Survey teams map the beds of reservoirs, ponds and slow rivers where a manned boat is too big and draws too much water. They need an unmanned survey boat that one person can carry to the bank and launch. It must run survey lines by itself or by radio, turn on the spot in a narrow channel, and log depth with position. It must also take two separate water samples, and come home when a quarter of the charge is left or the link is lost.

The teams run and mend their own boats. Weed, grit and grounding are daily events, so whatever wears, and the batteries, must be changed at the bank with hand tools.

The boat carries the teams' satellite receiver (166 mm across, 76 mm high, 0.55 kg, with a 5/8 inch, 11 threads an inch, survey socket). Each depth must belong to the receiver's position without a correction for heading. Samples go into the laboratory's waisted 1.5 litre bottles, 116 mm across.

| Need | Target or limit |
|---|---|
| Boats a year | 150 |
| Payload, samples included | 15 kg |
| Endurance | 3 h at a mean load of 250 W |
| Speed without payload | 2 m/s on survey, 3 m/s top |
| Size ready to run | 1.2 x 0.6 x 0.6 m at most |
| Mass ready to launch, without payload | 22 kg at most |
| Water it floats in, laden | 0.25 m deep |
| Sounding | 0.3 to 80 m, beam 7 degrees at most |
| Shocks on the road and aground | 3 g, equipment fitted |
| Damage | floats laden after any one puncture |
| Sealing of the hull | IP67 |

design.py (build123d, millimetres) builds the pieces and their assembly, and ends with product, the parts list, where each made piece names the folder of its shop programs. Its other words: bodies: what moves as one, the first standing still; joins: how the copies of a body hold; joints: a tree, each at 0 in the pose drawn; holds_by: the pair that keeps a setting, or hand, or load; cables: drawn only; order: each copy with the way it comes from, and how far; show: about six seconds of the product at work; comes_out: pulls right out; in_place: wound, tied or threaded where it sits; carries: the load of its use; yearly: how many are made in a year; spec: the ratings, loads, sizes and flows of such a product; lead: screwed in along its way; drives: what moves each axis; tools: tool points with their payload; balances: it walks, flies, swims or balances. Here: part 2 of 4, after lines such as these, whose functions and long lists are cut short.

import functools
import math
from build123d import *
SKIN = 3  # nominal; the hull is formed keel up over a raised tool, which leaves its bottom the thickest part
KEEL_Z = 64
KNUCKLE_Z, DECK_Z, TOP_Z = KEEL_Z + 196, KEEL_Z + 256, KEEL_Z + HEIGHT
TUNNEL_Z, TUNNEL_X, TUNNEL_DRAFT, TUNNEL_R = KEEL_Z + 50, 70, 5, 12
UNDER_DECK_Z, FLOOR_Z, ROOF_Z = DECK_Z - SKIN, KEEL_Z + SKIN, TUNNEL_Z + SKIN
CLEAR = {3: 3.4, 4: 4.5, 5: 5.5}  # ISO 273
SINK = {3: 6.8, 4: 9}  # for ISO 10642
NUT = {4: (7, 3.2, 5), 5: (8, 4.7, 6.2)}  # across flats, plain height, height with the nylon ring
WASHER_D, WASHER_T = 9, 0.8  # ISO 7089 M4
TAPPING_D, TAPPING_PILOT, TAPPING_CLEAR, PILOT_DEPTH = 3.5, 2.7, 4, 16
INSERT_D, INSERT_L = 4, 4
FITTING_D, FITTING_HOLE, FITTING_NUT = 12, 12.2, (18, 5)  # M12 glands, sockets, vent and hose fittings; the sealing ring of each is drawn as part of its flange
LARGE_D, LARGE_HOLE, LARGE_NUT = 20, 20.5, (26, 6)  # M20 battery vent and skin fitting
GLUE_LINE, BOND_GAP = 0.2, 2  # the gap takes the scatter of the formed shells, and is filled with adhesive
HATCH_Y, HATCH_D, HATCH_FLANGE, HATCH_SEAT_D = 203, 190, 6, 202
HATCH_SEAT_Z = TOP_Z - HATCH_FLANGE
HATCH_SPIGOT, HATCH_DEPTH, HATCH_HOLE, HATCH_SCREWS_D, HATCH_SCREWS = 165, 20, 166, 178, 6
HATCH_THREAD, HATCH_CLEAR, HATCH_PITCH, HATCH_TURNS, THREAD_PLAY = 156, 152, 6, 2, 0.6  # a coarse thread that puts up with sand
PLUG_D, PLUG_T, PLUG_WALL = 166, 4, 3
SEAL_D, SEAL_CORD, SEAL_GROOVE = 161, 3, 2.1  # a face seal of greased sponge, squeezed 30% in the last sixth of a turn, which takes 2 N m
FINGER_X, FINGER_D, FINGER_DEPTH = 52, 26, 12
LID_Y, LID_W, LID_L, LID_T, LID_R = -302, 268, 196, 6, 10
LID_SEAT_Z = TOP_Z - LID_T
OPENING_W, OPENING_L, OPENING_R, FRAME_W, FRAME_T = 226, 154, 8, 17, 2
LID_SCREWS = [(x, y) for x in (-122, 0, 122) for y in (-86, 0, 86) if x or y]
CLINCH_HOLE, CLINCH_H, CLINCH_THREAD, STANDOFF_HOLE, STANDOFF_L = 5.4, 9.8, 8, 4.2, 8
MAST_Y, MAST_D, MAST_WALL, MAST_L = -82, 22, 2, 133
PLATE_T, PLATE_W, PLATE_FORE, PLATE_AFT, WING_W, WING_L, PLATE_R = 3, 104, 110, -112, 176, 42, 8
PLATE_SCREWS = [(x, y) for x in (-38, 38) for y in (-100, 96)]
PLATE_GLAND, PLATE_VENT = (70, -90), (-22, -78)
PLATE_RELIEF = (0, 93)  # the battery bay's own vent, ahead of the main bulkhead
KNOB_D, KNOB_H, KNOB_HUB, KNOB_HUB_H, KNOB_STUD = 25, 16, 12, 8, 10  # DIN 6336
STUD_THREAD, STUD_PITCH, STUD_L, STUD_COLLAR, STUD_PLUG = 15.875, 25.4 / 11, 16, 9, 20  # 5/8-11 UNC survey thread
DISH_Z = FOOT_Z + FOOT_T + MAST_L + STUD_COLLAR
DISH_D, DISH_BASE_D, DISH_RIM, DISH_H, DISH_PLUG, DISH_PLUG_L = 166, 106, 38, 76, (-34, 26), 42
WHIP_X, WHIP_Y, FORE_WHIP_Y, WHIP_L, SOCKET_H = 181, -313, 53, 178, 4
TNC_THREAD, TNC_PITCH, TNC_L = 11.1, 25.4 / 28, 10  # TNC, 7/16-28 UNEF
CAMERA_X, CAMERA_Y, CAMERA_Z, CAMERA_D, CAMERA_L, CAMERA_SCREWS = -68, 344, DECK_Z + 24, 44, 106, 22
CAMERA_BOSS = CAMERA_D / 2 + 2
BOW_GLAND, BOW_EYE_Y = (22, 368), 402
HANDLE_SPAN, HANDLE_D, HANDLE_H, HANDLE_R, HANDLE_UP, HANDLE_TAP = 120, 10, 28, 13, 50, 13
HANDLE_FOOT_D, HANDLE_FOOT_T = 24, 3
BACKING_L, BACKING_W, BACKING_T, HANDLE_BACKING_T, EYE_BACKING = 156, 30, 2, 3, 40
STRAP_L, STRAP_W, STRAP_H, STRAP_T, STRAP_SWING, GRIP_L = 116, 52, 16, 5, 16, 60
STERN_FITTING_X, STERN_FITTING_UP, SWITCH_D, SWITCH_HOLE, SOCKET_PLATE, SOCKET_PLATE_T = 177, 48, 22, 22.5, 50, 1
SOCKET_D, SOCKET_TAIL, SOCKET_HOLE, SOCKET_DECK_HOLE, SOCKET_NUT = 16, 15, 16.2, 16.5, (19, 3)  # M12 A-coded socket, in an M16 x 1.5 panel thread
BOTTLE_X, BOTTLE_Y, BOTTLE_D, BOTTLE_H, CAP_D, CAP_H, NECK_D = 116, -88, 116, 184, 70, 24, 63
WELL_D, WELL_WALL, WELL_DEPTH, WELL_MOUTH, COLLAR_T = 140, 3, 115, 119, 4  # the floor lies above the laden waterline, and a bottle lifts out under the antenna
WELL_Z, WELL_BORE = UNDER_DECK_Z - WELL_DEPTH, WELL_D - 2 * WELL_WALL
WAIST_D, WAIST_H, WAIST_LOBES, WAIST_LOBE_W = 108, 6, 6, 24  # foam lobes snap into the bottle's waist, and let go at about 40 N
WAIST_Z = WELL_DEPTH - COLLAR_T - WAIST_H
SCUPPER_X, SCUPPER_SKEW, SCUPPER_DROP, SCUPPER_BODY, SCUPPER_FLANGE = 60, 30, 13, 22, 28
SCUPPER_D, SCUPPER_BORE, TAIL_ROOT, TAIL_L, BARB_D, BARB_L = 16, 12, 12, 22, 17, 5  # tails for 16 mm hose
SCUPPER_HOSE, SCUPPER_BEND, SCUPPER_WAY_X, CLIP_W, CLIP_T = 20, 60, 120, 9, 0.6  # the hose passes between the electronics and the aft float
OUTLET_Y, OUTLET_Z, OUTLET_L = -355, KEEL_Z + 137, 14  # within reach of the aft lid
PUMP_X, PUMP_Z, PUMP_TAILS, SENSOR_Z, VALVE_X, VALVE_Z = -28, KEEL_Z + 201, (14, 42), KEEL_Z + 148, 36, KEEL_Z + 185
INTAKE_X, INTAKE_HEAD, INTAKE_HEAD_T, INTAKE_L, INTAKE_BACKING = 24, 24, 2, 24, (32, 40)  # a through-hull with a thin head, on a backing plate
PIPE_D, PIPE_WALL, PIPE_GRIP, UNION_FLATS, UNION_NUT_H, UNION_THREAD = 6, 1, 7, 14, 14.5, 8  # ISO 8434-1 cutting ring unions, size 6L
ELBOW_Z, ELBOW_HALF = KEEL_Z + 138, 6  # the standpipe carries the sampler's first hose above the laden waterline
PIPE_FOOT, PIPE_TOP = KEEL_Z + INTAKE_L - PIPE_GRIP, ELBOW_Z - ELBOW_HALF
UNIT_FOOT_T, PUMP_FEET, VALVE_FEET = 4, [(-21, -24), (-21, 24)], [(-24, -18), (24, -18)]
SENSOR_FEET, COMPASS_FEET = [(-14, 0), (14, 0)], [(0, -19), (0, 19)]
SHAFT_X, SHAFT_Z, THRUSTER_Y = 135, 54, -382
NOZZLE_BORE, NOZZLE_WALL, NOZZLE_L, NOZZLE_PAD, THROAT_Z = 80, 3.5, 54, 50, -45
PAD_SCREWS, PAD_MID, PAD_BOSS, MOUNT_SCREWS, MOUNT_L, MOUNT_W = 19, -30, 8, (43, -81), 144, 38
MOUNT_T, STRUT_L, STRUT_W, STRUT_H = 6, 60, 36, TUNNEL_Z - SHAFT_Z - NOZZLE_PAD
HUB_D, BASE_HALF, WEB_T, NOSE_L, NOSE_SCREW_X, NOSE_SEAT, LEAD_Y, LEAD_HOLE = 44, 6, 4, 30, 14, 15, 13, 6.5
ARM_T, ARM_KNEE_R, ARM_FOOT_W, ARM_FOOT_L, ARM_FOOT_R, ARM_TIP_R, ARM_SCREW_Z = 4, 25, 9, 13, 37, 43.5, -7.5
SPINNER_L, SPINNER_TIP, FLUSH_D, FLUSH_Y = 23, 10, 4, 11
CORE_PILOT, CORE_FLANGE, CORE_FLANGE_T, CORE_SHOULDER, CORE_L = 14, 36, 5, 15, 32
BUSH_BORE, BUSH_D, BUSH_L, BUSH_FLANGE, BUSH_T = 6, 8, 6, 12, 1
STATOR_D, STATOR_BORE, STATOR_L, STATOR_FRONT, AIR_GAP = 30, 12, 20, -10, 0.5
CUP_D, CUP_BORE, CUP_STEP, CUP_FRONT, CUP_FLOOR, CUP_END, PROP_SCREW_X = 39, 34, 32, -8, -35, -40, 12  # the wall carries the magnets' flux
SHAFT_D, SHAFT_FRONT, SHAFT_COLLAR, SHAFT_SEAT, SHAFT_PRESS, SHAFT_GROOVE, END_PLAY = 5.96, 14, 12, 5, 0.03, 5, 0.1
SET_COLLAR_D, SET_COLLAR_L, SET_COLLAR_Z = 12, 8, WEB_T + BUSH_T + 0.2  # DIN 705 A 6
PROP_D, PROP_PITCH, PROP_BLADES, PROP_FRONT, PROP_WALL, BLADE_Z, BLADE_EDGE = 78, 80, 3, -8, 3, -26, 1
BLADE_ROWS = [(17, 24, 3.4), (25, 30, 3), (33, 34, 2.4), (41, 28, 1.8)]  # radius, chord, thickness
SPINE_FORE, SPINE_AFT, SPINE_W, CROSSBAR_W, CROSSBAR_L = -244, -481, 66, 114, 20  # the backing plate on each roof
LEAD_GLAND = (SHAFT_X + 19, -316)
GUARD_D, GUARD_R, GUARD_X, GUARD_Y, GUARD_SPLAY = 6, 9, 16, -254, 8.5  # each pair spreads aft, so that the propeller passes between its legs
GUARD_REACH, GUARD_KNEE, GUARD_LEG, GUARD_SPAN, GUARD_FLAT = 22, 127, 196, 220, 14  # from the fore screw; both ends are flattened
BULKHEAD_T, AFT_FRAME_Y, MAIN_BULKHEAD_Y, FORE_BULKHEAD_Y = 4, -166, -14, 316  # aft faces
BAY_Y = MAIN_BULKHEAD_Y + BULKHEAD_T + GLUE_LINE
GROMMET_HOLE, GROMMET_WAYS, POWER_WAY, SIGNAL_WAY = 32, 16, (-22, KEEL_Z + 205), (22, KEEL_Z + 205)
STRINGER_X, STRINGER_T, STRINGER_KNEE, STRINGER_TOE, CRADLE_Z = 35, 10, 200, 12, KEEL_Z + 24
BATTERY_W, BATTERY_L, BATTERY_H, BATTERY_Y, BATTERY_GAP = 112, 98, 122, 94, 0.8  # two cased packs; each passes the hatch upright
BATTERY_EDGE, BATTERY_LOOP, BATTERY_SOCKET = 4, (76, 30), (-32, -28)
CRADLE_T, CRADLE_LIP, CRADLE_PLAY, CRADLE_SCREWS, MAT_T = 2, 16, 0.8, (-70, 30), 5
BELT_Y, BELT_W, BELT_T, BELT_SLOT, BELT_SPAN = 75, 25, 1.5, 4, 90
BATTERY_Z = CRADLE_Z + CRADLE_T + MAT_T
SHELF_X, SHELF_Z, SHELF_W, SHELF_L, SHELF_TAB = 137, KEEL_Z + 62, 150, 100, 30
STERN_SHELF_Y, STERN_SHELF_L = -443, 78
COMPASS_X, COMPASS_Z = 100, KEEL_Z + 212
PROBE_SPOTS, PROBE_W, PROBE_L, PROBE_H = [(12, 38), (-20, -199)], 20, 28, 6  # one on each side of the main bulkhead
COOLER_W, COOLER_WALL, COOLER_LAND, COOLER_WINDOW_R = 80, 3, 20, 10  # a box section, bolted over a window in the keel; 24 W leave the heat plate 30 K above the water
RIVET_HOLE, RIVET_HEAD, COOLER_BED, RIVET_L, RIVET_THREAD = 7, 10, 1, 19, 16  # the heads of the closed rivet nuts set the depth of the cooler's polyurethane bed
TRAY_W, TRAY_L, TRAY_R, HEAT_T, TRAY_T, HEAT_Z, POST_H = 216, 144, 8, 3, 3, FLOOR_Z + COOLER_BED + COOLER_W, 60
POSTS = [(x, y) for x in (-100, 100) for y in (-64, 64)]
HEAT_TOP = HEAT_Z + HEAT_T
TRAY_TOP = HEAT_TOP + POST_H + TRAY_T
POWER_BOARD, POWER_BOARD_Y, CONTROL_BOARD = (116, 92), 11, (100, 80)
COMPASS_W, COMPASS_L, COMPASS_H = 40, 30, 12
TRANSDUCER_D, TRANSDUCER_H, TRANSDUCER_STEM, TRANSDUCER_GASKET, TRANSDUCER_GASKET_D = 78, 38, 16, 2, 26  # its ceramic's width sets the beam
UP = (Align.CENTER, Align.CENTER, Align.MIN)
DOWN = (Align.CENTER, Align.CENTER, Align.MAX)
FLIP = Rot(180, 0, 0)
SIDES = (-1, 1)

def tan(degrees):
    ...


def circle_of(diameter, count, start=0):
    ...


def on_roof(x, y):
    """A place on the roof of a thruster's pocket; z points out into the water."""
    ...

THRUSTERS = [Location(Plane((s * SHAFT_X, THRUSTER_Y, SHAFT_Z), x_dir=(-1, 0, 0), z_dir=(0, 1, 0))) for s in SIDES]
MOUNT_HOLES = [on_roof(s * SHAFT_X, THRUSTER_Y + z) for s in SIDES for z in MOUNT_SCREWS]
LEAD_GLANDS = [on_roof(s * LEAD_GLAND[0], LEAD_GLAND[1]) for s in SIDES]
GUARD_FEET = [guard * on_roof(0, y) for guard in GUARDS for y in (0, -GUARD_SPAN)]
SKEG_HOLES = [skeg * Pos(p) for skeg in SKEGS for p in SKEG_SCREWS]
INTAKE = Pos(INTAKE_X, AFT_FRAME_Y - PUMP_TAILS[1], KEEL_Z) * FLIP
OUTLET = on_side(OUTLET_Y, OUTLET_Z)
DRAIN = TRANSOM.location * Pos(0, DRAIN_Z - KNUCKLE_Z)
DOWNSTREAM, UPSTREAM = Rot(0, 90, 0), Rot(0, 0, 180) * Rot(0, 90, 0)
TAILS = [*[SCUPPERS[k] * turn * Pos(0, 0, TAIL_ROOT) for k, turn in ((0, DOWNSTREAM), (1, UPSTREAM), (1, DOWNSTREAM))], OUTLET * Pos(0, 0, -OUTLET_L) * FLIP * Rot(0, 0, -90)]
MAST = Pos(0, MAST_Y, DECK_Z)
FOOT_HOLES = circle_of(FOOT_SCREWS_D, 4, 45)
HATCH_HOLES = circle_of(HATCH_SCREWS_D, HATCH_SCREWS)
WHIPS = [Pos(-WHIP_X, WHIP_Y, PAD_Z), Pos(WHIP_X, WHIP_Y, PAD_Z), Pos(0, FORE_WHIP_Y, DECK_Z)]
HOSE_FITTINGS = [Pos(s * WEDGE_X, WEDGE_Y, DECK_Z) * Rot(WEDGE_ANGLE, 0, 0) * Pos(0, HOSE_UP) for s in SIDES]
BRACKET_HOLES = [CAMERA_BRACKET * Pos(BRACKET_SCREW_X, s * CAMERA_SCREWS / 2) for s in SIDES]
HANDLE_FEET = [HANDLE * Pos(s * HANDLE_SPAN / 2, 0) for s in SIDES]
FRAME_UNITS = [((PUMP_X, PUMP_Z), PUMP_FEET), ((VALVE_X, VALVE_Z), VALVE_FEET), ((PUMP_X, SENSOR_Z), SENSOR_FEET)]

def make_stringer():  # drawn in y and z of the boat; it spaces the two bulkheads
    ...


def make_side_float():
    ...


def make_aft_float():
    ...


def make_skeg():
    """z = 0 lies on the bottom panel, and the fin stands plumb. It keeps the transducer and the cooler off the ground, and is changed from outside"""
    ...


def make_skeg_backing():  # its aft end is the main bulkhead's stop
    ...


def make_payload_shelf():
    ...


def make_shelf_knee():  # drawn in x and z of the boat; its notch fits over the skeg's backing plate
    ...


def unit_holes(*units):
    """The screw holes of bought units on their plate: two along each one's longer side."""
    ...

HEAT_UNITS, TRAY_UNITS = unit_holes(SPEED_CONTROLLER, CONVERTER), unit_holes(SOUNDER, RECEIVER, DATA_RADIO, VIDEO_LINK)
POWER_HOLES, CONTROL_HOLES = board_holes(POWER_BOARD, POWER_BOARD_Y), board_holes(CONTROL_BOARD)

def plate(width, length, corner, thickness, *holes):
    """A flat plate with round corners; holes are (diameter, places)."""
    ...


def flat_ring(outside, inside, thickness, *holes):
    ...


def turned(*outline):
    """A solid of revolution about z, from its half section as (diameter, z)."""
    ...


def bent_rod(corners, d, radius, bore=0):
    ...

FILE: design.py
HANDLE_PATH = [(-HANDLE_SPAN / 2, 0, 0), (-HANDLE_SPAN / 2, 0, HANDLE_H), (HANDLE_SPAN / 2, 0, HANDLE_H), (HANDLE_SPAN / 2, 0, 0)]


def make_stern_handle():
    rod = bent_rod(HANDLE_PATH, HANDLE_D, HANDLE_R)
    with BuildPart() as handle:
        add(rod)
        with Locations(HANDLE_PATH[0], HANDLE_PATH[-1]):  # M5
            Hole(5 / 2, HANDLE_TAP)
            Hole(4.2 / 2, HANDLE_TAP + 2)
    return handle.part


def make_handle_foot():  # spreads the rod's end and its screw's pull over the skin
    return flat_ring(HANDLE_FOOT_D, CLEAR[5], HANDLE_FOOT_T)


def make_handle_backing():
    return plate(BACKING_L, BACKING_W, 6, HANDLE_BACKING_T, (CLEAR[5], [(s * HANDLE_SPAN / 2, 0) for s in SIDES]))


def make_eye_backing():
    return plate(EYE_BACKING, EYE_BACKING, 6, BACKING_T, (CLEAR[5], [(0, 0)]))


def make_socket_plate():
    return plate(SOCKET_PLATE, SOCKET_PLATE, 4, SOCKET_PLATE_T, (SOCKET_HOLE, [(0, 0)]))


def make_bottle_well():
    return flat_ring(WELL_D, WELL_BORE, WELL_DEPTH)


def make_well_floor():
    return flat_ring(WELL_D, 0, COLLAR_T, (SCUPPER_D + 2 * GLUE_LINE, [(BOTTLE_X - SCUPPER_X, 0)]))


def make_well_collar():  # bonded round the deck's hole, it is the well's spigot
    return flat_ring(WELL_BORE - 2 * GLUE_LINE, WELL_MOUTH, COLLAR_T)


def make_bottle_grip():  # water runs down between its lobes
    with BuildPart() as grip:
        with BuildSketch():
            Circle(WELL_BORE / 2)
            Circle(WELL_MOUTH / 2 + 1, mode=Mode.SUBTRACT)
            with PolarLocations(WELL_MOUTH / 2 - 3, WAIST_LOBES):
                Rectangle(12, WAIST_LOBE_W)
            Circle(WAIST_D / 2, mode=Mode.SUBTRACT)
        extrude(amount=WAIST_H)
    return grip.part


def make_intake_backing():
    return plate(*INTAKE_BACKING, 6, BACKING_T, (FITTING_HOLE, [(0, 0)]))


def make_standpipe():
    return flat_ring(PIPE_D, PIPE_D - 2 * PIPE_WALL, PIPE_TOP - PIPE_FOOT)


# ======================== Thrusters ========================

ARMS = [Rot(0, 0, 90 * k) * Pos(0, 0, ARM_SCREW_Z) * Rot(0, 90, 0) for k in range(4)]  # z points outward along each arm
PAD_HOLES = [Pos(s * PAD_SCREWS / 2, 0, PAD_MID + k * PAD_SCREWS / 2) * Rot(-90, 0, 0) for s in SIDES for k in SIDES]  # z points up
ARM_HEAD_R = ARM_TIP_R + NOZZLE_WALL


def cone(start, tip, d=HUB_D, flat=0):
    """The ogive fairing of a hub's end."""
    with BuildPart() as fairing:
        with BuildSketch(Plane.XZ):
            with BuildLine():
                Polyline(*[(flat / 2, tip)] * (flat > 0), (0, tip), (0, start), (d / 2, start))
                TangentArc((d / 2, start), (flat / 2, tip), tangent=(-tan(2), math.copysign(1, tip - start)))
            make_face()
        revolve(axis=Axis.Z)
    return fairing.part


def make_nozzle(drilled=True):
    """Moulded: the mouth takes the feet of the base's arms, and narrows to the throat round the propeller, which comes out astern."""
    throat, mouth, wall = NOZZLE_BORE / 2, ARM_TIP_R + 0.1, NOZZLE_WALL
    inside = [(mouth + 0.2, -wall / 2), (mouth, -ARM_FOOT_L - 0.6), (throat + 0.4, -ARM_FOOT_L - 7), (throat, THROAT_Z), (throat + 1, -NOZZLE_L)]
    outside = [(throat + wall - 0.5, -NOZZLE_L), (throat + wall + 0.4, -ARM_FOOT_L - 8), (mouth + wall, -ARM_FOOT_L - 1.6), (mouth + wall + 0.2, -wall / 2)]
    with BuildPart() as nozzle:
        with BuildSketch(Plane((0, NOZZLE_PAD, PAD_MID), (1, 0, 0), (0, 1, 0))):  # four bosses carry it
            with GridLocations(PAD_SCREWS, PAD_SCREWS, 2, 2):
                Circle(PAD_BOSS / 2)
        extrude(amount=throat - 2 - NOZZLE_PAD, taper=-1)
        with BuildSketch(Plane.XZ):
            Polygon((0, 0), *[(r + 1, z) for r, z in inside], (0, -NOZZLE_L), align=None)
        revolve(axis=Axis.Z, mode=Mode.SUBTRACT)
        with BuildSketch(Plane.XZ) as duct:
            with BuildLine():
                Polyline(*inside, *outside)
                ThreePointArc(outside[-1], (mouth + 0.2 + wall / 2, 0), inside[0])
            make_face()
            fillet([v for v in duct.vertices() if -ARM_FOOT_L - 9 < v.Y < -ARM_FOOT_L], 2)
        revolve(axis=Axis.Z)
        fillet([edge for edge in nozzle.edges() if edge.geom_type == GeomType.BSPLINE], 1)  # the bosses' roots
        if drilled:
            with Locations(*[arm * Pos(0, 0, ARM_HEAD_R) for arm in ARMS]):
                CounterSinkHole(CLEAR[3] / 2, SINK[3] / 2, 6, 90)
        with Locations(*[hole * Pos(0, 0, NOZZLE_PAD) for hole in PAD_HOLES]):
            Hole(INSERT_D / 2, INSERT_L + 2.5)
    return nozzle.part


def make_thruster_base():
    with BuildPart() as arm:
        for r, z, chord in ((HUB_D / 2 - 3, 0, 2 * BASE_HALF - 0.5), (ARM_KNEE_R, 0, 2 * BASE_HALF - 0.5), (ARM_FOOT_R + 1, ARM_SCREW_Z + 0.5, 10)):  # swept aft only outside the hub
            with BuildSketch(Plane.YZ.offset(r)):
                with Locations((0, z)):
                    SlotOverall(chord, ARM_T, rotation=90)
        loft(ruled=True)
        with Locations((ARM_FOOT_R, 0, -ARM_FOOT_L)):
            Box(ARM_TIP_R - ARM_FOOT_R, ARM_FOOT_W, ARM_FOOT_L - 1, align=(Align.MIN, Align.CENTER, Align.MIN))
        chamfer(arm.faces().sort_by(Axis.Z)[0].edges().filter_by(Axis.X), 0.6)
        Cylinder(ARM_TIP_R, 4 * ARM_FOOT_L, rotation=(0, 0, 180), mode=Mode.INTERSECT)
    with BuildPart() as base:
        Cylinder(HUB_D / 2, 2 * BASE_HALF)
        with PolarLocations(0, 4):
            add(arm.part)
        Cylinder(CORE_FLANGE / 2 + 0.3, BASE_HALF, align=DOWN, mode=Mode.SUBTRACT)
        with Locations((0, 0, WEB_T)):
            Cylinder(SET_COLLAR_D / 2 + 3, BASE_HALF, align=UP, mode=Mode.SUBTRACT)
        Hole(CORE_PILOT / 2 + 0.15)
        with Locations((-NOSE_SCREW_X, 0), (NOSE_SCREW_X, 0)):
            Hole(CLEAR[3] / 2)
        with Locations((0, LEAD_Y)):
            Hole(LEAD_HOLE / 2)
        with Locations(*[a * Pos(0, 0, ARM_TIP_R) for a in ARMS]):
            Hole(INSERT_D / 2, INSERT_L + 1)
    return base.part


def make_nose_cone():
    fairing = cone(BASE_HALF, BASE_HALF + NOSE_L)
    with BuildPart() as nose:
        add(fairing)
        with Locations((0, 0, BASE_HALF)):  # room for the shaft collar
            Cylinder(SET_COLLAR_D / 2 + 2.5, SHAFT_FRONT + 2 - BASE_HALF, align=UP, mode=Mode.SUBTRACT)
        with Locations((-NOSE_SCREW_X, 0, NOSE_SEAT), (NOSE_SCREW_X, 0, NOSE_SEAT)):
            Hole(CLEAR[3] / 2)
            Cylinder(3.2, NOSE_L, align=UP, mode=Mode.SUBTRACT)
        with Locations((0, LEAD_Y)):
            Hole(LEAD_HOLE / 2)
    return nose.part


STATOR_SEAT = STATOR_BORE - 0.06  # bonded


def make_bearing_tube():
    body = turned((BUSH_D + 0.6, WEB_T), (CORE_PILOT - 1, WEB_T), (CORE_PILOT, WEB_T - 0.5), (CORE_PILOT, 0), (CORE_FLANGE, 0), (CORE_FLANGE, -CORE_FLANGE_T),
                  (CORE_SHOULDER, -CORE_FLANGE_T), (CORE_SHOULDER, STATOR_FRONT), (STATOR_SEAT, STATOR_FRONT), (STATOR_SEAT, 0.4 - CORE_L), (STATOR_SEAT - 0.8, -CORE_L),
                  (BUSH_D + 0.6, -CORE_L), (BUSH_D, 0.3 - CORE_L), (BUSH_D, WEB_T - 0.3))
    with BuildPart() as tube:
        add(body)
        with Locations((-NOSE_SCREW_X, 0), (NOSE_SCREW_X, 0)):  # M3
            Hole(3 / 2)
        with Locations((0, LEAD_Y)):
            Hole(LEAD_HOLE / 2)
    return tube.part


def make_rotor_cup():  # ferritic stainless: it is the magnets' flux ring too
    magnets_end = STATOR_FRONT - STATOR_L
    body = turned((CUP_BORE + 0.6, CUP_FRONT), (CUP_D, CUP_FRONT), (CUP_D, CUP_END + 0.5), (CUP_D - 1, CUP_END), (SHAFT_SEAT, CUP_END), (SHAFT_SEAT, CUP_FLOOR),
                  (CUP_STEP, CUP_FLOOR), (CUP_STEP, magnets_end), (CUP_BORE, magnets_end), (CUP_BORE, CUP_FRONT - 0.3))
    with BuildPart() as cup:
        add(body)
        with Locations((-PROP_SCREW_X, 0), (PROP_SCREW_X, 0)):  # M3
            Hole(3 / 2)
        with Locations((0, -FLUSH_Y), (0, FLUSH_Y)):  # the propeller's pressure drives water through them, past the thrust face and the stator
            Hole(FLUSH_D / 2)
    return cup.part


THRUST_FACE = -CORE_L - BUSH_T - END_PLAY
SET_SCREW_Z = SET_COLLAR_Z + SET_COLLAR_L / 2


def make_propeller_shaft():  # its seat in the cup is knurled
    seat = SHAFT_SEAT + SHAFT_PRESS
    return turned((0, SHAFT_FRONT), (SHAFT_D - 1, SHAFT_FRONT), (SHAFT_D, SHAFT_FRONT - 0.5), (SHAFT_D, SET_SCREW_Z + 2), (SHAFT_GROOVE, SET_SCREW_Z + 2), (SHAFT_GROOVE, SET_SCREW_Z - 2),
                  (SHAFT_D, SET_SCREW_Z - 2), (SHAFT_D, THRUST_FACE), (SHAFT_COLLAR, THRUST_FACE), (SHAFT_COLLAR, CUP_FLOOR), (seat, CUP_FLOOR), (seat, CUP_END + 0.5),
                  (seat - 0.6, CUP_END), (0, CUP_END))


def foil(chord, thickness):
    """A blade section that pulls alike ahead and astern: two arcs, with round edges."""
    with BuildSketch() as blade_section:
        with BuildLine():
            for s in SIDES:
                x, y = s * (chord - BLADE_EDGE) / 2, s * BLADE_EDGE / 2
                ThreePointArc((x, y), (0, s * thickness / 2), (-x, y))
                ThreePointArc((-x, y), (-s * chord / 2, 0), (-x, -y))
        make_face()
    return blade_section.sketch


def propeller(hand):
    """hand 1: right-handed. The hub slips over the rotor cup, and ends in a spinner."""
    seat = CUP_END - PROP_WALL
    spinner = cone(seat, seat - SPINNER_L, flat=SPINNER_TIP)
    sections = [Plane.YZ.offset(r) * Pos(0, BLADE_Z) * Rot(0, 0, math.degrees(math.atan2(PROP_PITCH, 2 * math.pi * r))) * foil(chord, thickness) for r, chord, thickness in BLADE_ROWS]
    with BuildPart() as blade:
        loft(sections)
        Cylinder(PROP_D / 2, 2 * NOZZLE_L, rotation=(0, 0, 180), mode=Mode.INTERSECT)
    with BuildPart() as screw:
        with Locations((0, 0, PROP_FRONT)):
            Cylinder(HUB_D / 2, PROP_FRONT - seat, rotation=(0, 0, 60), align=DOWN)
        add(spinner, rotation=(0, 0, 60))
        with PolarLocations(0, PROP_BLADES):
            add(blade.part)
        with Locations((0, 0, CUP_END)):
            Cylinder(CUP_D / 2 + 0.2, NOZZLE_L, align=UP, mode=Mode.SUBTRACT)
        with Locations((-PROP_SCREW_X, 0, seat), (PROP_SCREW_X, 0, seat)):
            Hole(CLEAR[3] / 2)
            Cylinder(3.3, SPINNER_L, align=DOWN, mode=Mode.SUBTRACT)
        with Locations((0, -FLUSH_Y), (0, FLUSH_Y)):
            Hole(FLUSH_D / 2)
        if hand < 0:
            mirror(about=Plane.XZ, mode=Mode.REPLACE)
    return screw.part


def make_port_propeller():  # both turn inwards
    return propeller(1)


def make_starboard_propeller():
    return propeller(-1)


def make_thruster_bracket():
    """A streamlined strut; in the thruster's frame, between the nozzle's pad and the pocket's roof."""
    seat = NOZZLE_PAD + STRUT_H - MOUNT_T
    with BuildPart() as bracket:
        for height, middle, width, length in ((NOZZLE_PAD, PAD_MID, STRUT_W, STRUT_L), (seat, sum(MOUNT_SCREWS) / 2, MOUNT_W, MOUNT_L)):
            with BuildSketch(Plane((0, height, middle), (1, 0, 0), (0, 1, 0))):
                Ellipse(width / 2, length / 2)
        loft()
        extrude(bracket.faces().sort_by(Axis.Y)[-1], MOUNT_T)
        for d, heads in ((3, [hole * Pos(0, 0, NOZZLE_PAD + MOUNT_T) for hole in PAD_HOLES]), (4, [Pos(0, seat, z) * Rot(90, 0, 0) for z in MOUNT_SCREWS])):
            with Locations(*heads):
                CounterSinkHole(CLEAR[d] / 2, SINK[d] / 2, MOUNT_T, 90)
                Cylinder(SINK[d] / 2 + 0.3, STRUT_H, align=UP, mode=Mode.SUBTRACT)
        with Locations(ARMS[1] * Pos(0, 0, NOZZLE_PAD + STRUT_H)):  # the nozzle's top screw passes through here
            Hole(SINK[3] / 2 + 0.6, 2 * STRUT_H)
    return bracket.part


SPINE_HOLES = [(p.position.X - SHAFT_X, p.position.Y) for p in MOUNT_HOLES[2:] + GUARD_FEET[4:]]


def make_thruster_backing():
    """Bonded on a pocket's roof, with blind nuts for the bracket and both guards, whose screws locate it; turned over for the port side."""
    with BuildPart() as backing:
        with BuildSketch() as outline:
            with Locations((0, SPINE_AFT)):
                Rectangle(SPINE_W, SPINE_FORE - SPINE_AFT, align=(Align.CENTER, Align.MIN))
                Rectangle(CROSSBAR_W, CROSSBAR_L, align=(Align.CENTER, Align.MIN))
            fillet(outline.vertices(), 6)
            with Locations(*SPINE_HOLES):
                Circle(CLINCH_HOLE / 2, mode=Mode.SUBTRACT)
            with Locations((LEAD_GLAND[0] - SHAFT_X, LEAD_GLAND[1])):
                Circle(FITTING_HOLE / 2, mode=Mode.SUBTRACT)
        extrude(amount=BACKING_T)
    return backing.part


GUARD_FLAT_T, GUARD_FLAT_W, GUARD_RUN_IN = 0.4 * GUARD_D, 1.96 * GUARD_D, 1.2 * GUARD_D
GUARD_ENDS = [on_roof(0, 0), on_roof(0, -GUARD_SPAN) * Rot(0, 0, 180)]  # y points along the rod


def guard_path(start=-GUARD_FLAT / 2):
    """From the pocket's roof, down and under the nozzle, and up to the roof again."""
    high, low = TUNNEL_Z - GUARD_D / 2, GUARD_D / 2
    return [(0, -aft, z) for aft, z in ((start, high), (GUARD_REACH, high), (GUARD_KNEE, low), (GUARD_LEG, low), (GUARD_LEG, high), (GUARD_SPAN - start, high))]


def make_weed_guard():
    rod = bent_rod(guard_path(GUARD_FLAT / 2 + GUARD_RUN_IN), GUARD_D, GUARD_R)
    with BuildPart() as foot:
        with BuildSketch(Plane.XZ.offset(-GUARD_FLAT / 2)):
            Rectangle(GUARD_FLAT_W, GUARD_FLAT_T, align=(Align.CENTER, Align.MIN))
        with BuildSketch(Plane.XZ.offset(-GUARD_FLAT / 2 - GUARD_RUN_IN)):
            Circle(GUARD_D / 2, align=(Align.CENTER, Align.MIN))
        loft()
        Box(GUARD_FLAT_W, GUARD_FLAT, GUARD_FLAT_T, align=UP)
        Hole(CLEAR[4] / 2)
    with BuildPart() as guard:
        add(rod)
        with Locations(*GUARD_ENDS):
            add(foot.part)
    return guard.part


# ======================== Bought parts ========================

def hexagon(flats, z, height):
    with BuildPart() as prism:
        with BuildSketch(Plane.XY.offset(z)):
            RegularPolygon(flats / 2, 6, major_radius=False)
        extrude(amount=height)
    return prism.part


def joined(*solids, less=(), bore=0):
    with BuildPart() as piece:
        add(solids)
        if less:
            add(less, mode=Mode.SUBTRACT)
        if bore:
            Hole(bore / 2)
    return piece.part


def shank(d, length):
    return [(d, 0.12 * d - length), (0.77 * d, -length), (0, -length)]


def make_button_screw(d, length):  # ISO 7380
    return joined(turned((0, 0.55 * d), (0.8 * d, 0.55 * d), (1.45 * d, 0.38 * d), (1.9 * d, 0.08 * d), (1.9 * d, 0), (d, 0), *shank(d, length)), less=[hexagon(0.62 * d, 0.2 * d, d)])


def make_countersunk_screw(d, length):  # ISO 10642
    return joined(turned((0, 0), (2.24 * d, 0), (d, -0.62 * d), *shank(d, length)), less=[hexagon(0.62 * d, -0.4 * d, d)])


def make_cap_screw(length):  # ISO 4762 M3
    return joined(turned((0, 3), (5, 3), (5.5, 2.7), (5.5, 0), (3, 0), *shank(3, length)), less=[hexagon(2.5, 1.5, 3)])


def make_set_screw():  # ISO 4026 M4 x 4
    return joined(turned((0, 0), (4, 0), *shank(4, 4)), less=[hexagon(2, -1.5, 2)])


def make_tapping_screw():  # 3.5 x 16
    return turned((0, 2.9), (4.5, 2.9), (6.6, 1.7), (6.6, 0), (TAPPING_D, 0), (TAPPING_D, -13.2), (0.7, -16), (0, -16))


def make_lock_nut(d):  # ISO 10511
    flats, height, top = NUT[d]
    return joined(hexagon(flats, 0, height), turned((0, height), (0.94 * flats, height), (0.8 * flats, top), (0, top)), bore=d)


def make_washer():  # ISO 7089 M4
    return flat_ring(WASHER_D, 4.3, WASHER_T)


def make_insert():
    return turned((3, 0), (INSERT_D, 0), (INSERT_D, -INSERT_L), (3, -INSERT_L))


def make_clinch_nut():  # closed at its end: water that follows a screw stops in it
    return turned((0, CLINCH_H), (5.2, CLINCH_H), (5.2, 2), (7.9, 2), (7.9, 0), (CLINCH_HOLE, 0), (CLINCH_HOLE, -0.9), (4, -0.9), (4, CLINCH_THREAD), (0, CLINCH_THREAD))


def make_rivet_nut():  # M5, as set; closed at its end, so that water which follows a screw stops in it
    wall = COOLER_BED + COOLER_WALL
    return turned((5.6, 0), (RIVET_HEAD, 0), (RIVET_HEAD, COOLER_BED), (RIVET_HOLE, COOLER_BED), (RIVET_HOLE, wall), (9, wall), (9, wall + 1.2), (RIVET_HOLE, wall + 1.2), (RIVET_HOLE, RIVET_L),
                  (0, RIVET_L), (0, RIVET_THREAD), (5, RIVET_THREAD), (5, wall + 1), (5.6, wall + 1))


def make_post():
    return joined(hexagon(5.5, 0, POST_H), bore=3)


def make_board_standoff():  # self-clinching, flush with the plate's underside
    return flat_ring(STANDOFF_HOLE, 3, STANDOFF_L)


def make_panel_nut(d=FITTING_D, flats=FITTING_NUT[0], height=FITTING_NUT[1]):
    return joined(hexagon(flats, 0, height), bore=d)


def barrel(length=13, d=FITTING_D):
    return turned((0, 0), (d, 0), (d, 0.7 - length), (d - 1.4, -length), (0, -length))


def barb(z, way=1):
    """A tail for 4 x 6 hose, with the knurled nut that clamps the hose on it."""
    return turned((0, z), *[(d, z + way * h) for d, h in ((8, 0), (8, 3), (10, 3), (10, 10), (8, 12), (0, 12))])


def make_gland():
    return joined(barrel(), hexagon(15, 0, 5), turned((0, 5), (14.4, 5), (14.4, 15), (13, 19), (9.4, 21), (0, 21)), hexagon(15, 6, 7), bore=7)


def make_vent():
    return joined(barrel(), hexagon(16, 0, 4), turned((0, 4), (12, 4), (12, 6), (15, 6), (15, 14), (12, 16), (0, 16)))


def make_battery_vent():  # the bore ends at its membrane, under the cap of the relief valve
    cap = turned((0, 4), (LARGE_D, 4), (LARGE_D, 6), (24, 6), (24, 11), (LARGE_D, 13), (0, 13))
    return joined(barrel(15, LARGE_D), hexagon(24, 0, 4), cap, less=[turned((0, 4), (14, 4), (14, -15), (0, -15))])


def make_drain_plug():
    return joined(barrel(), turned((0, 0), (22, 0), (22, 2), (16, 3), (0, 3)), hexagon(12, 3, 5))


def make_hose_fitting():
    return joined(barrel(), turned((0, 0), (26, 0), (26, 2), (22, 4), (0, 4)), barb(4), barb(-13, -1), bore=3)


def make_intake():
    """Its head lies flat on the keel, and strains the water; its inner end takes the standpipe."""
    bore, seat = PIPE_D - 2 * PIPE_WALL, PIPE_GRIP - INTAKE_L
    body = turned((0, INTAKE_HEAD_T), (FITTING_D, INTAKE_HEAD_T), (INTAKE_HEAD, 0.5), (INTAKE_HEAD, 0), (FITTING_D, 0), (FITTING_D, 0.7 - INTAKE_L), (FITTING_D - 1.4, -INTAKE_L),
                  (PIPE_D, -INTAKE_L), (PIPE_D, seat), (bore, seat), (bore, -5), (8, -3), (8, 0), (0, 0))
    with BuildPart() as intake:
        add(body)
        with Locations(*[(x, y, INTAKE_HEAD_T) for x, y in [(0, 0), *circle_of(5.5, 6)]]):
            Hole(1.5 / 2, INTAKE_HEAD_T)
    return intake.part


def make_union_nut():  # its cutting ring is drawn as part of it
    return joined(hexagon(UNION_FLATS, 0, UNION_NUT_H), less=[flat_ring(FITTING_D, 0, UNION_THREAD + 1)], bore=PIPE_D)


def make_pipe_elbow():
    """z = 0 is the axis of its hose tail, which points along -x; the union nut below grips the standpipe."""
    nut, tail = hexagon(UNION_FLATS, -ELBOW_HALF - 2 - UNION_NUT_H, UNION_NUT_H), barb(ELBOW_HALF)
    with BuildPart() as elbow:
        Box(2 * ELBOW_HALF, 2 * ELBOW_HALF, 2 * ELBOW_HALF)
        Cylinder(FITTING_D / 2 - 1, 2 * ELBOW_HALF, align=DOWN)
        add(nut)
        add(tail, rotation=(0, -90, 0))
        with Locations(Pos(0, 0, -ELBOW_HALF) * FLIP):
            Cylinder(PIPE_D / 2, 2 * UNION_NUT_H, align=UP, mode=Mode.SUBTRACT)
        with Locations((0, 0, PIPE_D / 2)):
            Cylinder(PIPE_D / 2 - PIPE_WALL, 2 * ELBOW_HALF, align=DOWN, mode=Mode.SUBTRACT)
        Cylinder(3.2 / 2, 4 * ELBOW_HALF, rotation=(0, -90, 0), align=UP, mode=Mode.SUBTRACT)
    return elbow.part


def hose_tail(root, way=1):  # the hose is stretched over the barb, and its clip sits behind that
    tip = root + TAIL_L
    return turned((0, 0), *[(d, way * z) for d, z in ((SCUPPER_D, 0), (SCUPPER_D, tip - BARB_L), (BARB_D, tip - BARB_L), (SCUPPER_D - 1, tip), (0, tip))])


def scupper(*turns):
    """z = 0 is the axis of its tails; spigot and flange are bonded into a well's floor."""
    neck, top, foot = SCUPPER_DROP - 2, SCUPPER_DROP + COLLAR_T, -SCUPPER_HOSE / 2
    body = turned((0, foot), (SCUPPER_BODY, foot), (SCUPPER_BODY, neck), (SCUPPER_FLANGE, neck), (SCUPPER_FLANGE, SCUPPER_DROP), (SCUPPER_D, SCUPPER_DROP), (SCUPPER_D, top), (0, top))
    tail = hose_tail(TAIL_ROOT)
    with BuildPart() as fitting:
        add(body)
        with Locations(*turns):
            add(tail)
            Cylinder(SCUPPER_BORE / 2, TAIL_ROOT + TAIL_L, align=UP, mode=Mode.SUBTRACT)
        with Locations((0, 0, top)):
            Hole(SCUPPER_BORE / 2 + 0.5, top + SCUPPER_BORE / 2 + 1)
    return fitting.part


def make_scupper_elbow():
    return scupper(DOWNSTREAM)


def make_scupper_tee():
    return scupper(DOWNSTREAM, UPSTREAM)


def make_skin_fitting():
    return joined(turned((0, 0), (32, 0), (32, 1), (24, 3), (0, 3)), barrel(OUTLET_L, LARGE_D), hose_tail(OUTLET_L, -1), bore=SCUPPER_BORE)


def axis_at(tail, x):
    """The point at which a tail's axis comes to x."""
    return tail.position + tail.z_axis.direction * (x - tail.position.X) / tail.z_axis.direction.X


def make_link_hose():
    return bent_rod([TAILS[0].position, axis_at(TAILS[0], 0), TAILS[1].position], SCUPPER_HOSE, SCUPPER_BEND, SCUPPER_D)


def make_outlet_hose():
    return bent_rod([TAILS[2].position, *[axis_at(tail, SCUPPER_WAY_X) for tail in TAILS[2:]], TAILS[3].position], SCUPPER_HOSE, SCUPPER_BEND, SCUPPER_D)


def make_hose_clip():
    head = hexagon(7, 7, 5)
    with BuildPart() as clip:
        Cylinder(SCUPPER_HOSE / 2 + CLIP_T, CLIP_W)
        with Locations(Pos(SCUPPER_HOSE / 2 + 3.5, 0) * Rot(90, 0, 0)):  # the worm's housing, and its head
            Cylinder(4, 14)
            add(head)
        Hole(SCUPPER_HOSE / 2)
    return clip.part

def hatch_thread(root, crest):
    """The ridge of the deck plate's thread, between two diameters."""
    foot, start = root + (root - crest) / 8, 2 - HATCH_DEPTH
    with BuildPart() as ridge:
        with BuildLine() as path:
            Helix(HATCH_PITCH, HATCH_PITCH * HATCH_TURNS, root / 2, center=(0, 0, start))
        with BuildSketch(Plane.XZ):
            Polygon(*[(d / 2, start + z) for d, z in ((foot, -1.7), (crest, -1.1), (crest, 1.1), (foot, 1.7))], align=None)
        sweep(path=path.line, is_frenet=True)
    return ridge.part


def make_hatch_ring():
    """z = 0 is its top."""
    bore = HATCH_THREAD + THREAD_PLAY
    body = turned((PLUG_D + 0.6, 0), (HATCH_D - 3, 0), (HATCH_D, -1.5), (HATCH_D, 1 - HATCH_FLANGE), (HATCH_D - 2, -HATCH_FLANGE), (HATCH_SPIGOT, -HATCH_FLANGE),
                  (HATCH_SPIGOT, 1 - HATCH_DEPTH), (HATCH_SPIGOT - 2, -HATCH_DEPTH), (bore, -HATCH_DEPTH), (bore, -PLUG_T), (PLUG_D + 0.6, -PLUG_T))
    ridge = hatch_thread(bore, HATCH_CLEAR)
    with BuildPart() as hatch:
        add(body)
        add(ridge)
        with Locations(*HATCH_HOLES):
            CounterSinkHole(CLEAR[4] / 2, SINK[4] / 2, HATCH_FLANGE, 90)
    return hatch.part


def make_hatch_lid():
    skirt, groove = HATCH_CLEAR - THREAD_PLAY, SEAL_GROOVE - PLUG_T
    body = turned((0, 0), (PLUG_D - 1, 0), (PLUG_D, -0.5), (PLUG_D, -PLUG_T), (SEAL_D + SEAL_CORD, -PLUG_T), (SEAL_D + SEAL_CORD, groove), (SEAL_D - SEAL_CORD, groove),
                  (SEAL_D - SEAL_CORD, -PLUG_T), (skirt, -PLUG_T), (skirt, -HATCH_DEPTH), (skirt - 2 * PLUG_WALL, -HATCH_DEPTH), (skirt - 2 * PLUG_WALL, -PLUG_T), (0, -PLUG_T))
    ridge = hatch_thread(skirt, HATCH_THREAD)
    with BuildPart() as lid:
        add(body)
        add(ridge, rotation=(0, 0, 180))
        with Locations((0, -FINGER_X), (0, FINGER_X)):  # finger holds
            Cylinder(FINGER_D / 2 + 3, FINGER_DEPTH + 3, align=DOWN)
            Hole(FINGER_D / 2, FINGER_DEPTH)
    return lid.part


def make_hatch_seal():  # at its free thickness
    return flat_ring(SEAL_D + SEAL_CORD, SEAL_D - SEAL_CORD, SEAL_CORD)


def make_whip_socket():
    return joined(barrel(), hexagon(16, 0, SOCKET_H), turned((0, SOCKET_H), (TNC_THREAD, SOCKET_H), (TNC_THREAD, SOCKET_H + TNC_L), (0, SOCKET_H + TNC_L)))


def make_whip():
    return turned((TNC_THREAD, 0), (14, 0), (14, 16), (11, 18), (11, 22), (13, 23), (13, 33), (11, 35), (14, 40), (13, 60), (8, 68), (6.5, WHIP_L - 2), (4, WHIP_L), (0, WHIP_L),
                  (0, TNC_L + 1), (TNC_THREAD, TNC_L + 1))


def make_main_switch():
    return joined(turned((0, 8), (22, 8), (27, 5), (28, 3), (34, 3), (36, 0), (SWITCH_D, 0), (SWITCH_D, -16), (20, -16), (20, -30), (0, -30)))


def make_charge_socket():
    return joined(barrel(SOCKET_TAIL, SOCKET_D), turned((0, 0), (20, 0), (20, 4), (16, 4), (16, 9), (14, 10), (0, 10)))


def make_bow_eye():
    with BuildPart() as eye:
        with Locations((0, 0, 13)):
            Torus(8, 2.5, rotation=(0, 90, 0))
        Cylinder(6.5, 4, align=UP)
        Cylinder(5 / 2, 13, align=DOWN)
    return eye.part


def make_antenna_base():
    body = turned((STUD_THREAD, 0), (DISH_BASE_D - 8, 0), (DISH_BASE_D, 3), (DISH_D - 26, DISH_RIM - 14), (DISH_D - 14, DISH_RIM - 9), (DISH_D - 10, DISH_RIM), (0, DISH_RIM),
                  (0, STUD_L + 3), (STUD_THREAD, STUD_L + 3))
    with BuildPart() as base:
        add(body)
        with Locations(DISH_PLUG):  # its plug, with the cable's bend relief
            Cylinder(6.5, DISH_PLUG_L / 2, align=DOWN)
            Cone(4, 6, DISH_PLUG_L, align=DOWN)
    return base.part


def make_antenna_radome():
    with BuildPart() as radome:
        with BuildSketch(Plane.XZ):
            with BuildLine():
                Polyline((0, DISH_H), (0, DISH_RIM), (DISH_D / 2 - 3, DISH_RIM))
                TangentArc((DISH_D / 2, DISH_RIM + 11), (DISH_D / 2 - 3, DISH_RIM), tangent=(0, -1))
                EllipticalCenterArc((0, DISH_RIM + 11), DISH_D / 2, DISH_H - DISH_RIM - 11)
            make_face()
        revolve(axis=Axis.Z)
    return radome.part


def make_clamp_knob():
    with BuildPart() as knob:
        Cylinder(5 / 2, KNOB_STUD, align=DOWN)
        Cylinder(KNOB_HUB / 2, KNOB_HUB_H, align=UP)
        with BuildSketch(Plane.XY.offset(KNOB_HUB_H)) as star:
            Circle(KNOB_D / 2)
            with PolarLocations(14, 7):
                Circle(3.75, mode=Mode.SUBTRACT)
            fillet(star.vertices(), 1.5)
        extrude(amount=KNOB_H - KNOB_HUB_H)
    return knob.part


def make_camera():
    """Looks along +y; its boss to starboard has two M4 holes and the cable."""
    with BuildPart() as camera:
        Cylinder(CAMERA_D / 2, CAMERA_L, rotation=(90, 0, 0))
        fillet(camera.edges().filter_by(GeomType.CIRCLE).sort_by(Axis.Y)[0], 12)
        fillet(camera.edges().filter_by(GeomType.CIRCLE).sort_by(Axis.Y)[-1], 5)
        with BuildSketch(Plane.YZ):
            with Locations((-8, 0)):
                SlotOverall(62, 16)
        extrude(amount=CAMERA_BOSS)
        with Locations(Pos(0, CAMERA_L / 2) * Rot(-90, 0, 0)):  # lens
            CounterBoreHole(6, 15, 3, 5)
        with Locations(*[Pos(CAMERA_BOSS, s * CAMERA_SCREWS / 2) * Rot(0, 90, 0) for s in SIDES]):
            Hole(4 / 2, 8)
    return camera.part


def make_carrying_strap():
    """A sewn loop, on edge, hung on the handle's leg, which stands at the origin."""
    with BuildPart() as strap:
        with BuildSketch():
            with Locations((0, HANDLE_D / 2 + STRAP_T - STRAP_L / 2)):
                SlotOverall(STRAP_L, STRAP_W, rotation=90)
                SlotOverall(STRAP_L - 2 * STRAP_T, STRAP_W - 2 * STRAP_T, rotation=90, mode=Mode.SUBTRACT)
        extrude(amount=STRAP_H)
    return strap.part


def make_strap_grip():
    with BuildPart() as grip:
        with BuildSketch(Plane((STRAP_W / 2 - STRAP_T / 2, HANDLE_D / 2 + STRAP_T - STRAP_L / 2, STRAP_H / 2), (1, 0, 0), (0, -1, 0))):
            RectangleRounded(STRAP_T + 7, STRAP_H + 4, 4)
            Rectangle(STRAP_T, STRAP_H, mode=Mode.SUBTRACT)
        extrude(amount=GRIP_L / 2, both=True)
    return grip.part


NECK_Z = BOTTLE_H - CAP_H + 4


def make_bottle():
    flank = (BOTTLE_D - WAIST_D) / 2
    with BuildPart() as bottle:
        for wall, mode in ((0, Mode.ADD), (1.5, Mode.SUBTRACT)):
            r, neck = BOTTLE_D / 2 - wall, NECK_D / 2 - wall
            waist = [(r, WAIST_Z - flank), (r - flank, WAIST_Z), (r - flank, WAIST_Z + WAIST_H), (r, WAIST_Z + WAIST_H + flank)]
            with BuildSketch(Plane.XZ) as half:
                Polygon((0, wall), (r, wall), *waist, (r, NECK_Z - 24 - wall), (neck, NECK_Z - 2 - wall), (neck, BOTTLE_H), (0, BOTTLE_H), align=None)
                fillet(half.vertices().group_by(Axis.X)[-1].sort_by(Axis.Y)[-1], 24 - wall)
                fillet(half.vertices().group_by(Axis.X)[-1].sort_by(Axis.Y)[0], 8 - wall)
            revolve(axis=Axis.Z, mode=mode)
    return bottle.part


def make_bottle_cap():
    top = BOTTLE_H + 4
    return joined(turned((NECK_D, NECK_Z), (CAP_D, NECK_Z), (CAP_D, top - 3), (CAP_D - 5, top), (0, top), (0, BOTTLE_H), (NECK_D, BOTTLE_H)), barb(top), bore=3)


def make_pump():
    """z out of the frame; the head's tails point down, along -y, and the gear motor along -x."""
    tail = barb(28)
    with BuildPart() as pump:
        Box(28, 56, 56, align=UP)
        fillet(pump.edges().filter_by(Axis.X).group_by(Axis.Z)[-1].sort_by(Axis.Y)[-1], 20)
        with Locations(Pos(0, 0, 28) * Rot(0, -90, 0)):
            Cylinder(18.5, 76, align=UP)
        with Locations(*[Pos(0, 0, z) * Rot(90, 0, 0) for z in PUMP_TAILS]):
            add(tail)
        with Locations((-14, 0)):  # its foot
            Box(28, 56, UNIT_FOOT_T, align=UP)
        with Locations(*PUMP_FEET):
            Hole(CLEAR[3] / 2)
    return pump.part


def make_valve_block():
    """z out of the frame; the inlet points down, the two outlets up."""
    tail = barb(12)
    with BuildPart() as block:
        Box(64, 24, 24, align=UP)
        with Locations((-16, 0, 24), (16, 0, 24)):
            Cylinder(11, 30, align=UP)
        with Locations(*[Pos(x, 0, 12) * Rot(turn, 0, 0) for x, turn in ((-16, -90), (16, -90), (0, 90))]):
            add(tail)
        with Locations((0, -12)):  # its foot
            Box(64, 24, UNIT_FOOT_T, align=UP)
        with Locations(*VALVE_FEET):
            Hole(CLEAR[3] / 2)
    return block.part


def make_liquid_sensor():
    """z out of the frame; the hose runs through it along y."""
    with BuildPart() as sensor:
        Box(16, 12, PUMP_TAILS[0] + 7, align=UP)
        with BuildSketch():  # its ears
            SlotCenterToCenter(math.dist(*SENSOR_FEET), 10)
        extrude(amount=UNIT_FOOT_T)
        with Locations(*SENSOR_FEET):
            Hole(CLEAR[3] / 2)
        with Locations(Pos(0, 0, PUMP_TAILS[0]) * Rot(90, 0, 0)):
            Hole(PIPE_D / 2 + 0.2)
    return sensor.part


def make_leak_probe():
    with BuildPart() as probe:
        Box(PROBE_W, PROBE_L, PROBE_H, align=UP)
        chamfer(probe.edges().group_by(Axis.Z)[-1], 1)
        Box(PROBE_W, PROBE_L / 7, 1.5, align=UP, mode=Mode.SUBTRACT)  # the gap between its electrodes
    return probe.part


def make_compass():
    with BuildPart() as compass:
        with BuildSketch():
            RectangleRounded(COMPASS_W, COMPASS_L, 3)
        extrude(amount=COMPASS_H)
        chamfer(compass.edges().group_by(Axis.Z)[-1], 1)
        with BuildSketch():  # its ears
            SlotCenterToCenter(math.dist(*COMPASS_FEET), 10, rotation=90)
        extrude(amount=UNIT_FOOT_T)
        with Locations(*COMPASS_FEET):
            Hole(CLEAR[3] / 2)
    return compass.part


def feet(size):
    return unit_holes((*size[:4], [(0, 0)], {}))


def make_unit(size):
    """A cased module with two M3 holes underneath, and keyed sockets on top."""
    width, length, height, span, places, sockets = size
    with BuildPart() as unit:
        with BuildSketch():
            RectangleRounded(width, length, 3)
        extrude(amount=height)
        chamfer(unit.edges().group_by(Axis.Z)[-1], 1)
        for place in sockets.values():
            with BuildSketch(Plane.XY.offset(height)):
                with Locations(place):
                    RectangleRounded(8, 8, 1)
                    Circle(2.7, mode=Mode.SUBTRACT)
                    Rectangle(1.5, 3.3, align=(Align.CENTER, Align.MIN), mode=Mode.SUBTRACT)
            extrude(amount=4)
        with Locations(*feet(size)):
            Hole(3 / 2, 8)
    return unit.part


def make_transducer():
    return turned((0, 0), (TRANSDUCER_D - 2, 0), (TRANSDUCER_D, 1), (TRANSDUCER_D, TRANSDUCER_H), (TRANSDUCER_STEM, TRANSDUCER_H), (TRANSDUCER_STEM, TRANSDUCER_H + 16), (0, TRANSDUCER_H + 16))


def make_battery():
    span, height = BATTERY_LOOP
    with BuildPart() as battery:
        Box(BATTERY_W, BATTERY_L, BATTERY_H, align=UP)
        fillet(battery.edges().filter_by(Axis.Z), 2 * BATTERY_EDGE)
        fillet(battery.edges().group_by(Axis.Z)[-1], BATTERY_EDGE)
        with BuildSketch(Plane.XZ):  # the webbing loop that it is lifted by
            with BuildLine():
                FilletPolyline(*[(s * span / 2, BATTERY_H + z) for s, z in ((-1, -1), (-1, height), (1, height), (1, -1))], radius=16)
            trace(line_width=2)
        extrude(amount=10, both=True)
        with BuildSketch(Plane.XY.offset(BATTERY_H)):  # XT60 socket
            with Locations(BATTERY_SOCKET):
                RectangleRounded(18, 10, 1.5)
                RectangleRounded(15.6, 7.8, 1, mode=Mode.SUBTRACT)
        extrude(amount=5)
    return battery.part


def belt(width, low, high, corner):
    """A strap drawn tight round a section of this width, between two heights."""
    with BuildPart() as strap:
        with BuildSketch(Plane.XZ):
            for grow, mode in ((BELT_T, Mode.ADD), (0, Mode.SUBTRACT)):
                with BuildSketch(mode=Mode.PRIVATE) as side:
                    with Locations((0, (low + high) / 2)):
                        Rectangle(width + 2 * grow, high - low + 2 * grow)
                    fillet(side.vertices().group_by(Axis.Y)[-1], corner + grow)
                    fillet(side.vertices().group_by(Axis.Y)[0], 1 + grow)
                add(side.sketch, mode=mode)
        extrude(amount=BELT_W / 2, both=True)
    return strap.part


def make_battery_strap():
    return belt(BATTERY_W, -MAT_T - CRADLE_T, BATTERY_H, BATTERY_EDGE)


def make_payload_strap():  # closed over the empty shelf
    return belt(BELT_SPAN - BELT_T, 0, BULKHEAD_T, 1)


def make_grommet():
    body = turned((0, -3), (GROMMET_HOLE - 2, -3), (GROMMET_HOLE + 1.4, 0), (GROMMET_HOLE, 0), (GROMMET_HOLE, BULKHEAD_T), (GROMMET_HOLE + 6, BULKHEAD_T), (GROMMET_HOLE + 6, BULKHEAD_T + 2), (0, BULKHEAD_T + 2))
    with BuildPart() as grommet:
        add(body)
        with Locations(*circle_of(GROMMET_WAYS, 5, 90)):  # each way has a skin that closes round its lead
            Hole(6.4 / 2)
    return grommet.part


def make_bush():
    return turned((BUSH_BORE, BUSH_T), (BUSH_FLANGE, BUSH_T), (BUSH_FLANGE, 0), (BUSH_D, 0), (BUSH_D, BUSH_T - BUSH_L + 0.5), (BUSH_D - 0.6, BUSH_T - BUSH_L), (BUSH_BORE, BUSH_T - BUSH_L))


def make_stator():
    """Twelve teeth and their windings, coated for running flooded."""
    with BuildPart() as stator:
        with BuildSketch(Plane.XY.offset(STATOR_FRONT)):
            Circle(STATOR_D / 2)
            with PolarLocations(STATOR_D / 2, 12, 15):
                Rectangle(3, 1.5, mode=Mode.SUBTRACT)
            Circle(STATOR_BORE / 2, mode=Mode.SUBTRACT)
        extrude(amount=-STATOR_L)
        with BuildSketch(Plane.XY.offset(STATOR_FRONT + 3)):
            with PolarLocations(11, 12):
                RectangleRounded(5.5, 4, 1.5)
        extrude(amount=-STATOR_L - 6)
    return stator.part


def make_magnet_ring():
    inside = STATOR_D + 2 * AIR_GAP
    return turned((inside, STATOR_FRONT), (CUP_BORE - 0.1, STATOR_FRONT), (CUP_BORE - 0.1, STATOR_FRONT - STATOR_L), (inside, STATOR_FRONT - STATOR_L))


def make_shaft_collar():
    with BuildPart() as collar:
        Cylinder(SET_COLLAR_D / 2, SET_COLLAR_L, align=UP)
        Hole(BUSH_BORE / 2)
        with Locations(Pos(0, 0, SET_COLLAR_L / 2) * Rot(0, 90, 0)):
            Cylinder(4 / 2, SET_COLLAR_D, align=UP, mode=Mode.SUBTRACT)
    return collar.part


# ======================== Assembly ========================

def behind(place, thickness=SKIN):
    """The far side of a wall from a fitting; z points on into the boat."""
    return place * Pos(0, 0, -thickness) * FLIP


def across(y):
    """A bulkhead's place by its aft face; z points aft."""
    return Pos(0, y + BULKHEAD_T) * Rot(90, 0, 0)


def along(x, y=0, z=0):
    """The place of an upright plate that runs fore and aft, centred on x."""
    return Location(Plane((x - STRINGER_T / 2, y, z), x_dir=(0, 1, 0), z_dir=(1, 0, 0)))


def in_thrusters(*places):
    return [thruster * place for thruster in THRUSTERS for place in places]


MAIN_BULKHEAD, FORE_BULKHEAD, AFT_FRAME = across(MAIN_BULKHEAD_Y), across(FORE_BULKHEAD_Y), across(AFT_FRAME_Y)
PUMP, VALVES, SENSOR = [AFT_FRAME * Pos(*p, BULKHEAD_T) for p, holes in FRAME_UNITS]
GROMMETS = [MAIN_BULKHEAD * Pos(POWER_WAY), MAIN_BULKHEAD * Pos(SIGNAL_WAY)]
HATCH, LID = Pos(0, HATCH_Y, TOP_Z), Pos(0, LID_Y, TOP_Z)
HEAT, TRAY = Pos(0, LID_Y, HEAT_TOP), Pos(0, LID_Y, TRAY_TOP)
POWER, CONTROL = HEAT * Pos(0, POWER_BOARD_Y, STANDOFF_L - HEAT_T), TRAY * Pos(0, 0, STANDOFF_L - TRAY_T)
CRADLE, BATTERIES = Pos(0, BATTERY_Y, CRADLE_Z), [Pos(0, BATTERY_Y + s * (BATTERY_L + BATTERY_GAP) / 2, BATTERY_Z) for s in SIDES]
SHELVES = [Pos(s * SHELF_X, BAY_Y + SHELF_L / 2, SHELF_Z) for s in SIDES]
STERN_SHELF = Pos(0, STERN_SHELF_Y, ROOF_Z)
KNEES = [Pos(0, BAY_Y + y) * Rot(0, 0, 90 - 90 * s) * across(-BULKHEAD_T / 2) for s in SIDES for y in (BULKHEAD_T / 2, SHELF_L - BULKHEAD_T / 2)]
PROBES = [Pos(x, y, FLOOR_Z) for x, y in PROBE_SPOTS]
POT, DISH = Pos(0, MAST_Y, KEEL_Z), Pos(0, MAST_Y, DISH_Z)
PIPE, ELBOW = [Pos(INTAKE_X, INTAKE.position.Y, z) for z in (PIPE_FOOT, ELBOW_Z)]
WELLS = [Pos(s * BOTTLE_X, BOTTLE_Y, WELL_Z) * Rot(0, 0, 90 + 90 * s) for s in SIDES]  # x points to the scupper
CAMERA = Pos(CAMERA_X, CAMERA_Y, CAMERA_Z)
STRAP = HANDLE_FEET[0] * Pos(0, 0, HANDLE_FOOT_T) * Rot(0, 0, STRAP_SWING) * Rot(-4, 0, 0) * Pos(0, 0, 1.5)
GLANDS = [*LEAD_GLANDS, MAST * Pos(*PLATE_GLAND, PLATE_T), Pos(*BOW_GLAND, DECK_Z)]
VENT, BATTERY_VENT = [MAST * Pos(*p, PLATE_T) for p in (PLATE_VENT, PLATE_RELIEF)]
LARGE_NUTS = [behind(OUTLET), behind(BATTERY_VENT, SKIN + PLATE_T)]
# each M12 fitting with the wall that it goes through
PANEL_NUTS = [behind(p, t) for p, t in [*[(p, SKIN + BACKING_T) for p in LEAD_GLANDS], (DRAIN, SKIN), (GLANDS[2], SKIN + PLATE_T), (GLANDS[3], SKIN), (VENT, SKIN + PLATE_T),
                                        *[(p, SKIN) for p in WHIPS + HOSE_FITTINGS]]]
CLINCH_NUTS = [*[behind(Pos(x, LID_Y + y, LID_SEAT_Z), SKIN + FRAME_T) for x, y in LID_SCREWS],
               *[behind(p, SKIN + BACKING_T) for p in MOUNT_HOLES[:2] + GUARD_FEET[:4] + MOUNT_HOLES[2:] + GUARD_FEET[4:] + SKEG_HOLES]]
DECK_NUTS = [behind(p) for p in [*[Pos(x, HATCH_Y + y, HATCH_SEAT_Z) for x, y in HATCH_HOLES], *[MAST * Pos(p) for p in FOOT_HOLES + PLATE_SCREWS], *BRACKET_HOLES]]
UNDER_SCREWS = [*[behind(HEAT * Pos(p), HEAT_T) for p in HEAT_UNITS + POSTS], *[behind(TRAY * Pos(p), TRAY_T) for p in TRAY_UNITS]]
COMPASS = FORE_BULKHEAD * Pos(COMPASS_X, COMPASS_Z, BULKHEAD_T)
WALL_INSERTS = [place * Pos(p) for place, holes in ((PUMP, PUMP_FEET), (VALVES, VALVE_FEET), (SENSOR, SENSOR_FEET), (COMPASS, COMPASS_FEET)) for p in holes]  # each faces an opening of the deck
STANDOFFS = [*[HEAT * Pos(*p, -HEAT_T) for p in POWER_HOLES], *[TRAY * Pos(*p, -TRAY_T) for p in CONTROL_HOLES]]

if __name__ == "__main__":
    stringer, side_float, aft_float, skeg, skeg_backing = make_stringer(), make_side_float(), make_aft_float(), make_skeg(), make_skeg_backing()
    bottle_well, well_floor, well_collar, bottle_grip, hose_clip = make_bottle_well(), make_well_floor(), make_well_collar(), make_bottle_grip(), make_hose_clip()
    nozzle, thruster_base, nose_cone, bearing_tube, rotor_cup, shaft = make_nozzle(), make_thruster_base(), make_nose_cone(), make_bearing_tube(), make_rotor_cup(), make_propeller_shaft()
    thruster_bracket, thruster_backing, weed_guard, handle_foot = make_thruster_bracket(), make_thruster_backing(), make_weed_guard(), make_handle_foot()
    payload_shelf, shelf_knee, payload_strap, leak_probe = make_payload_shelf(), make_shelf_knee(), make_payload_strap(), make_leak_probe()
    bush, stator, magnet_ring, shaft_collar, set_screw, insert = make_bush(), make_stator(), make_magnet_ring(), make_shaft_collar(), make_set_screw(), make_insert()
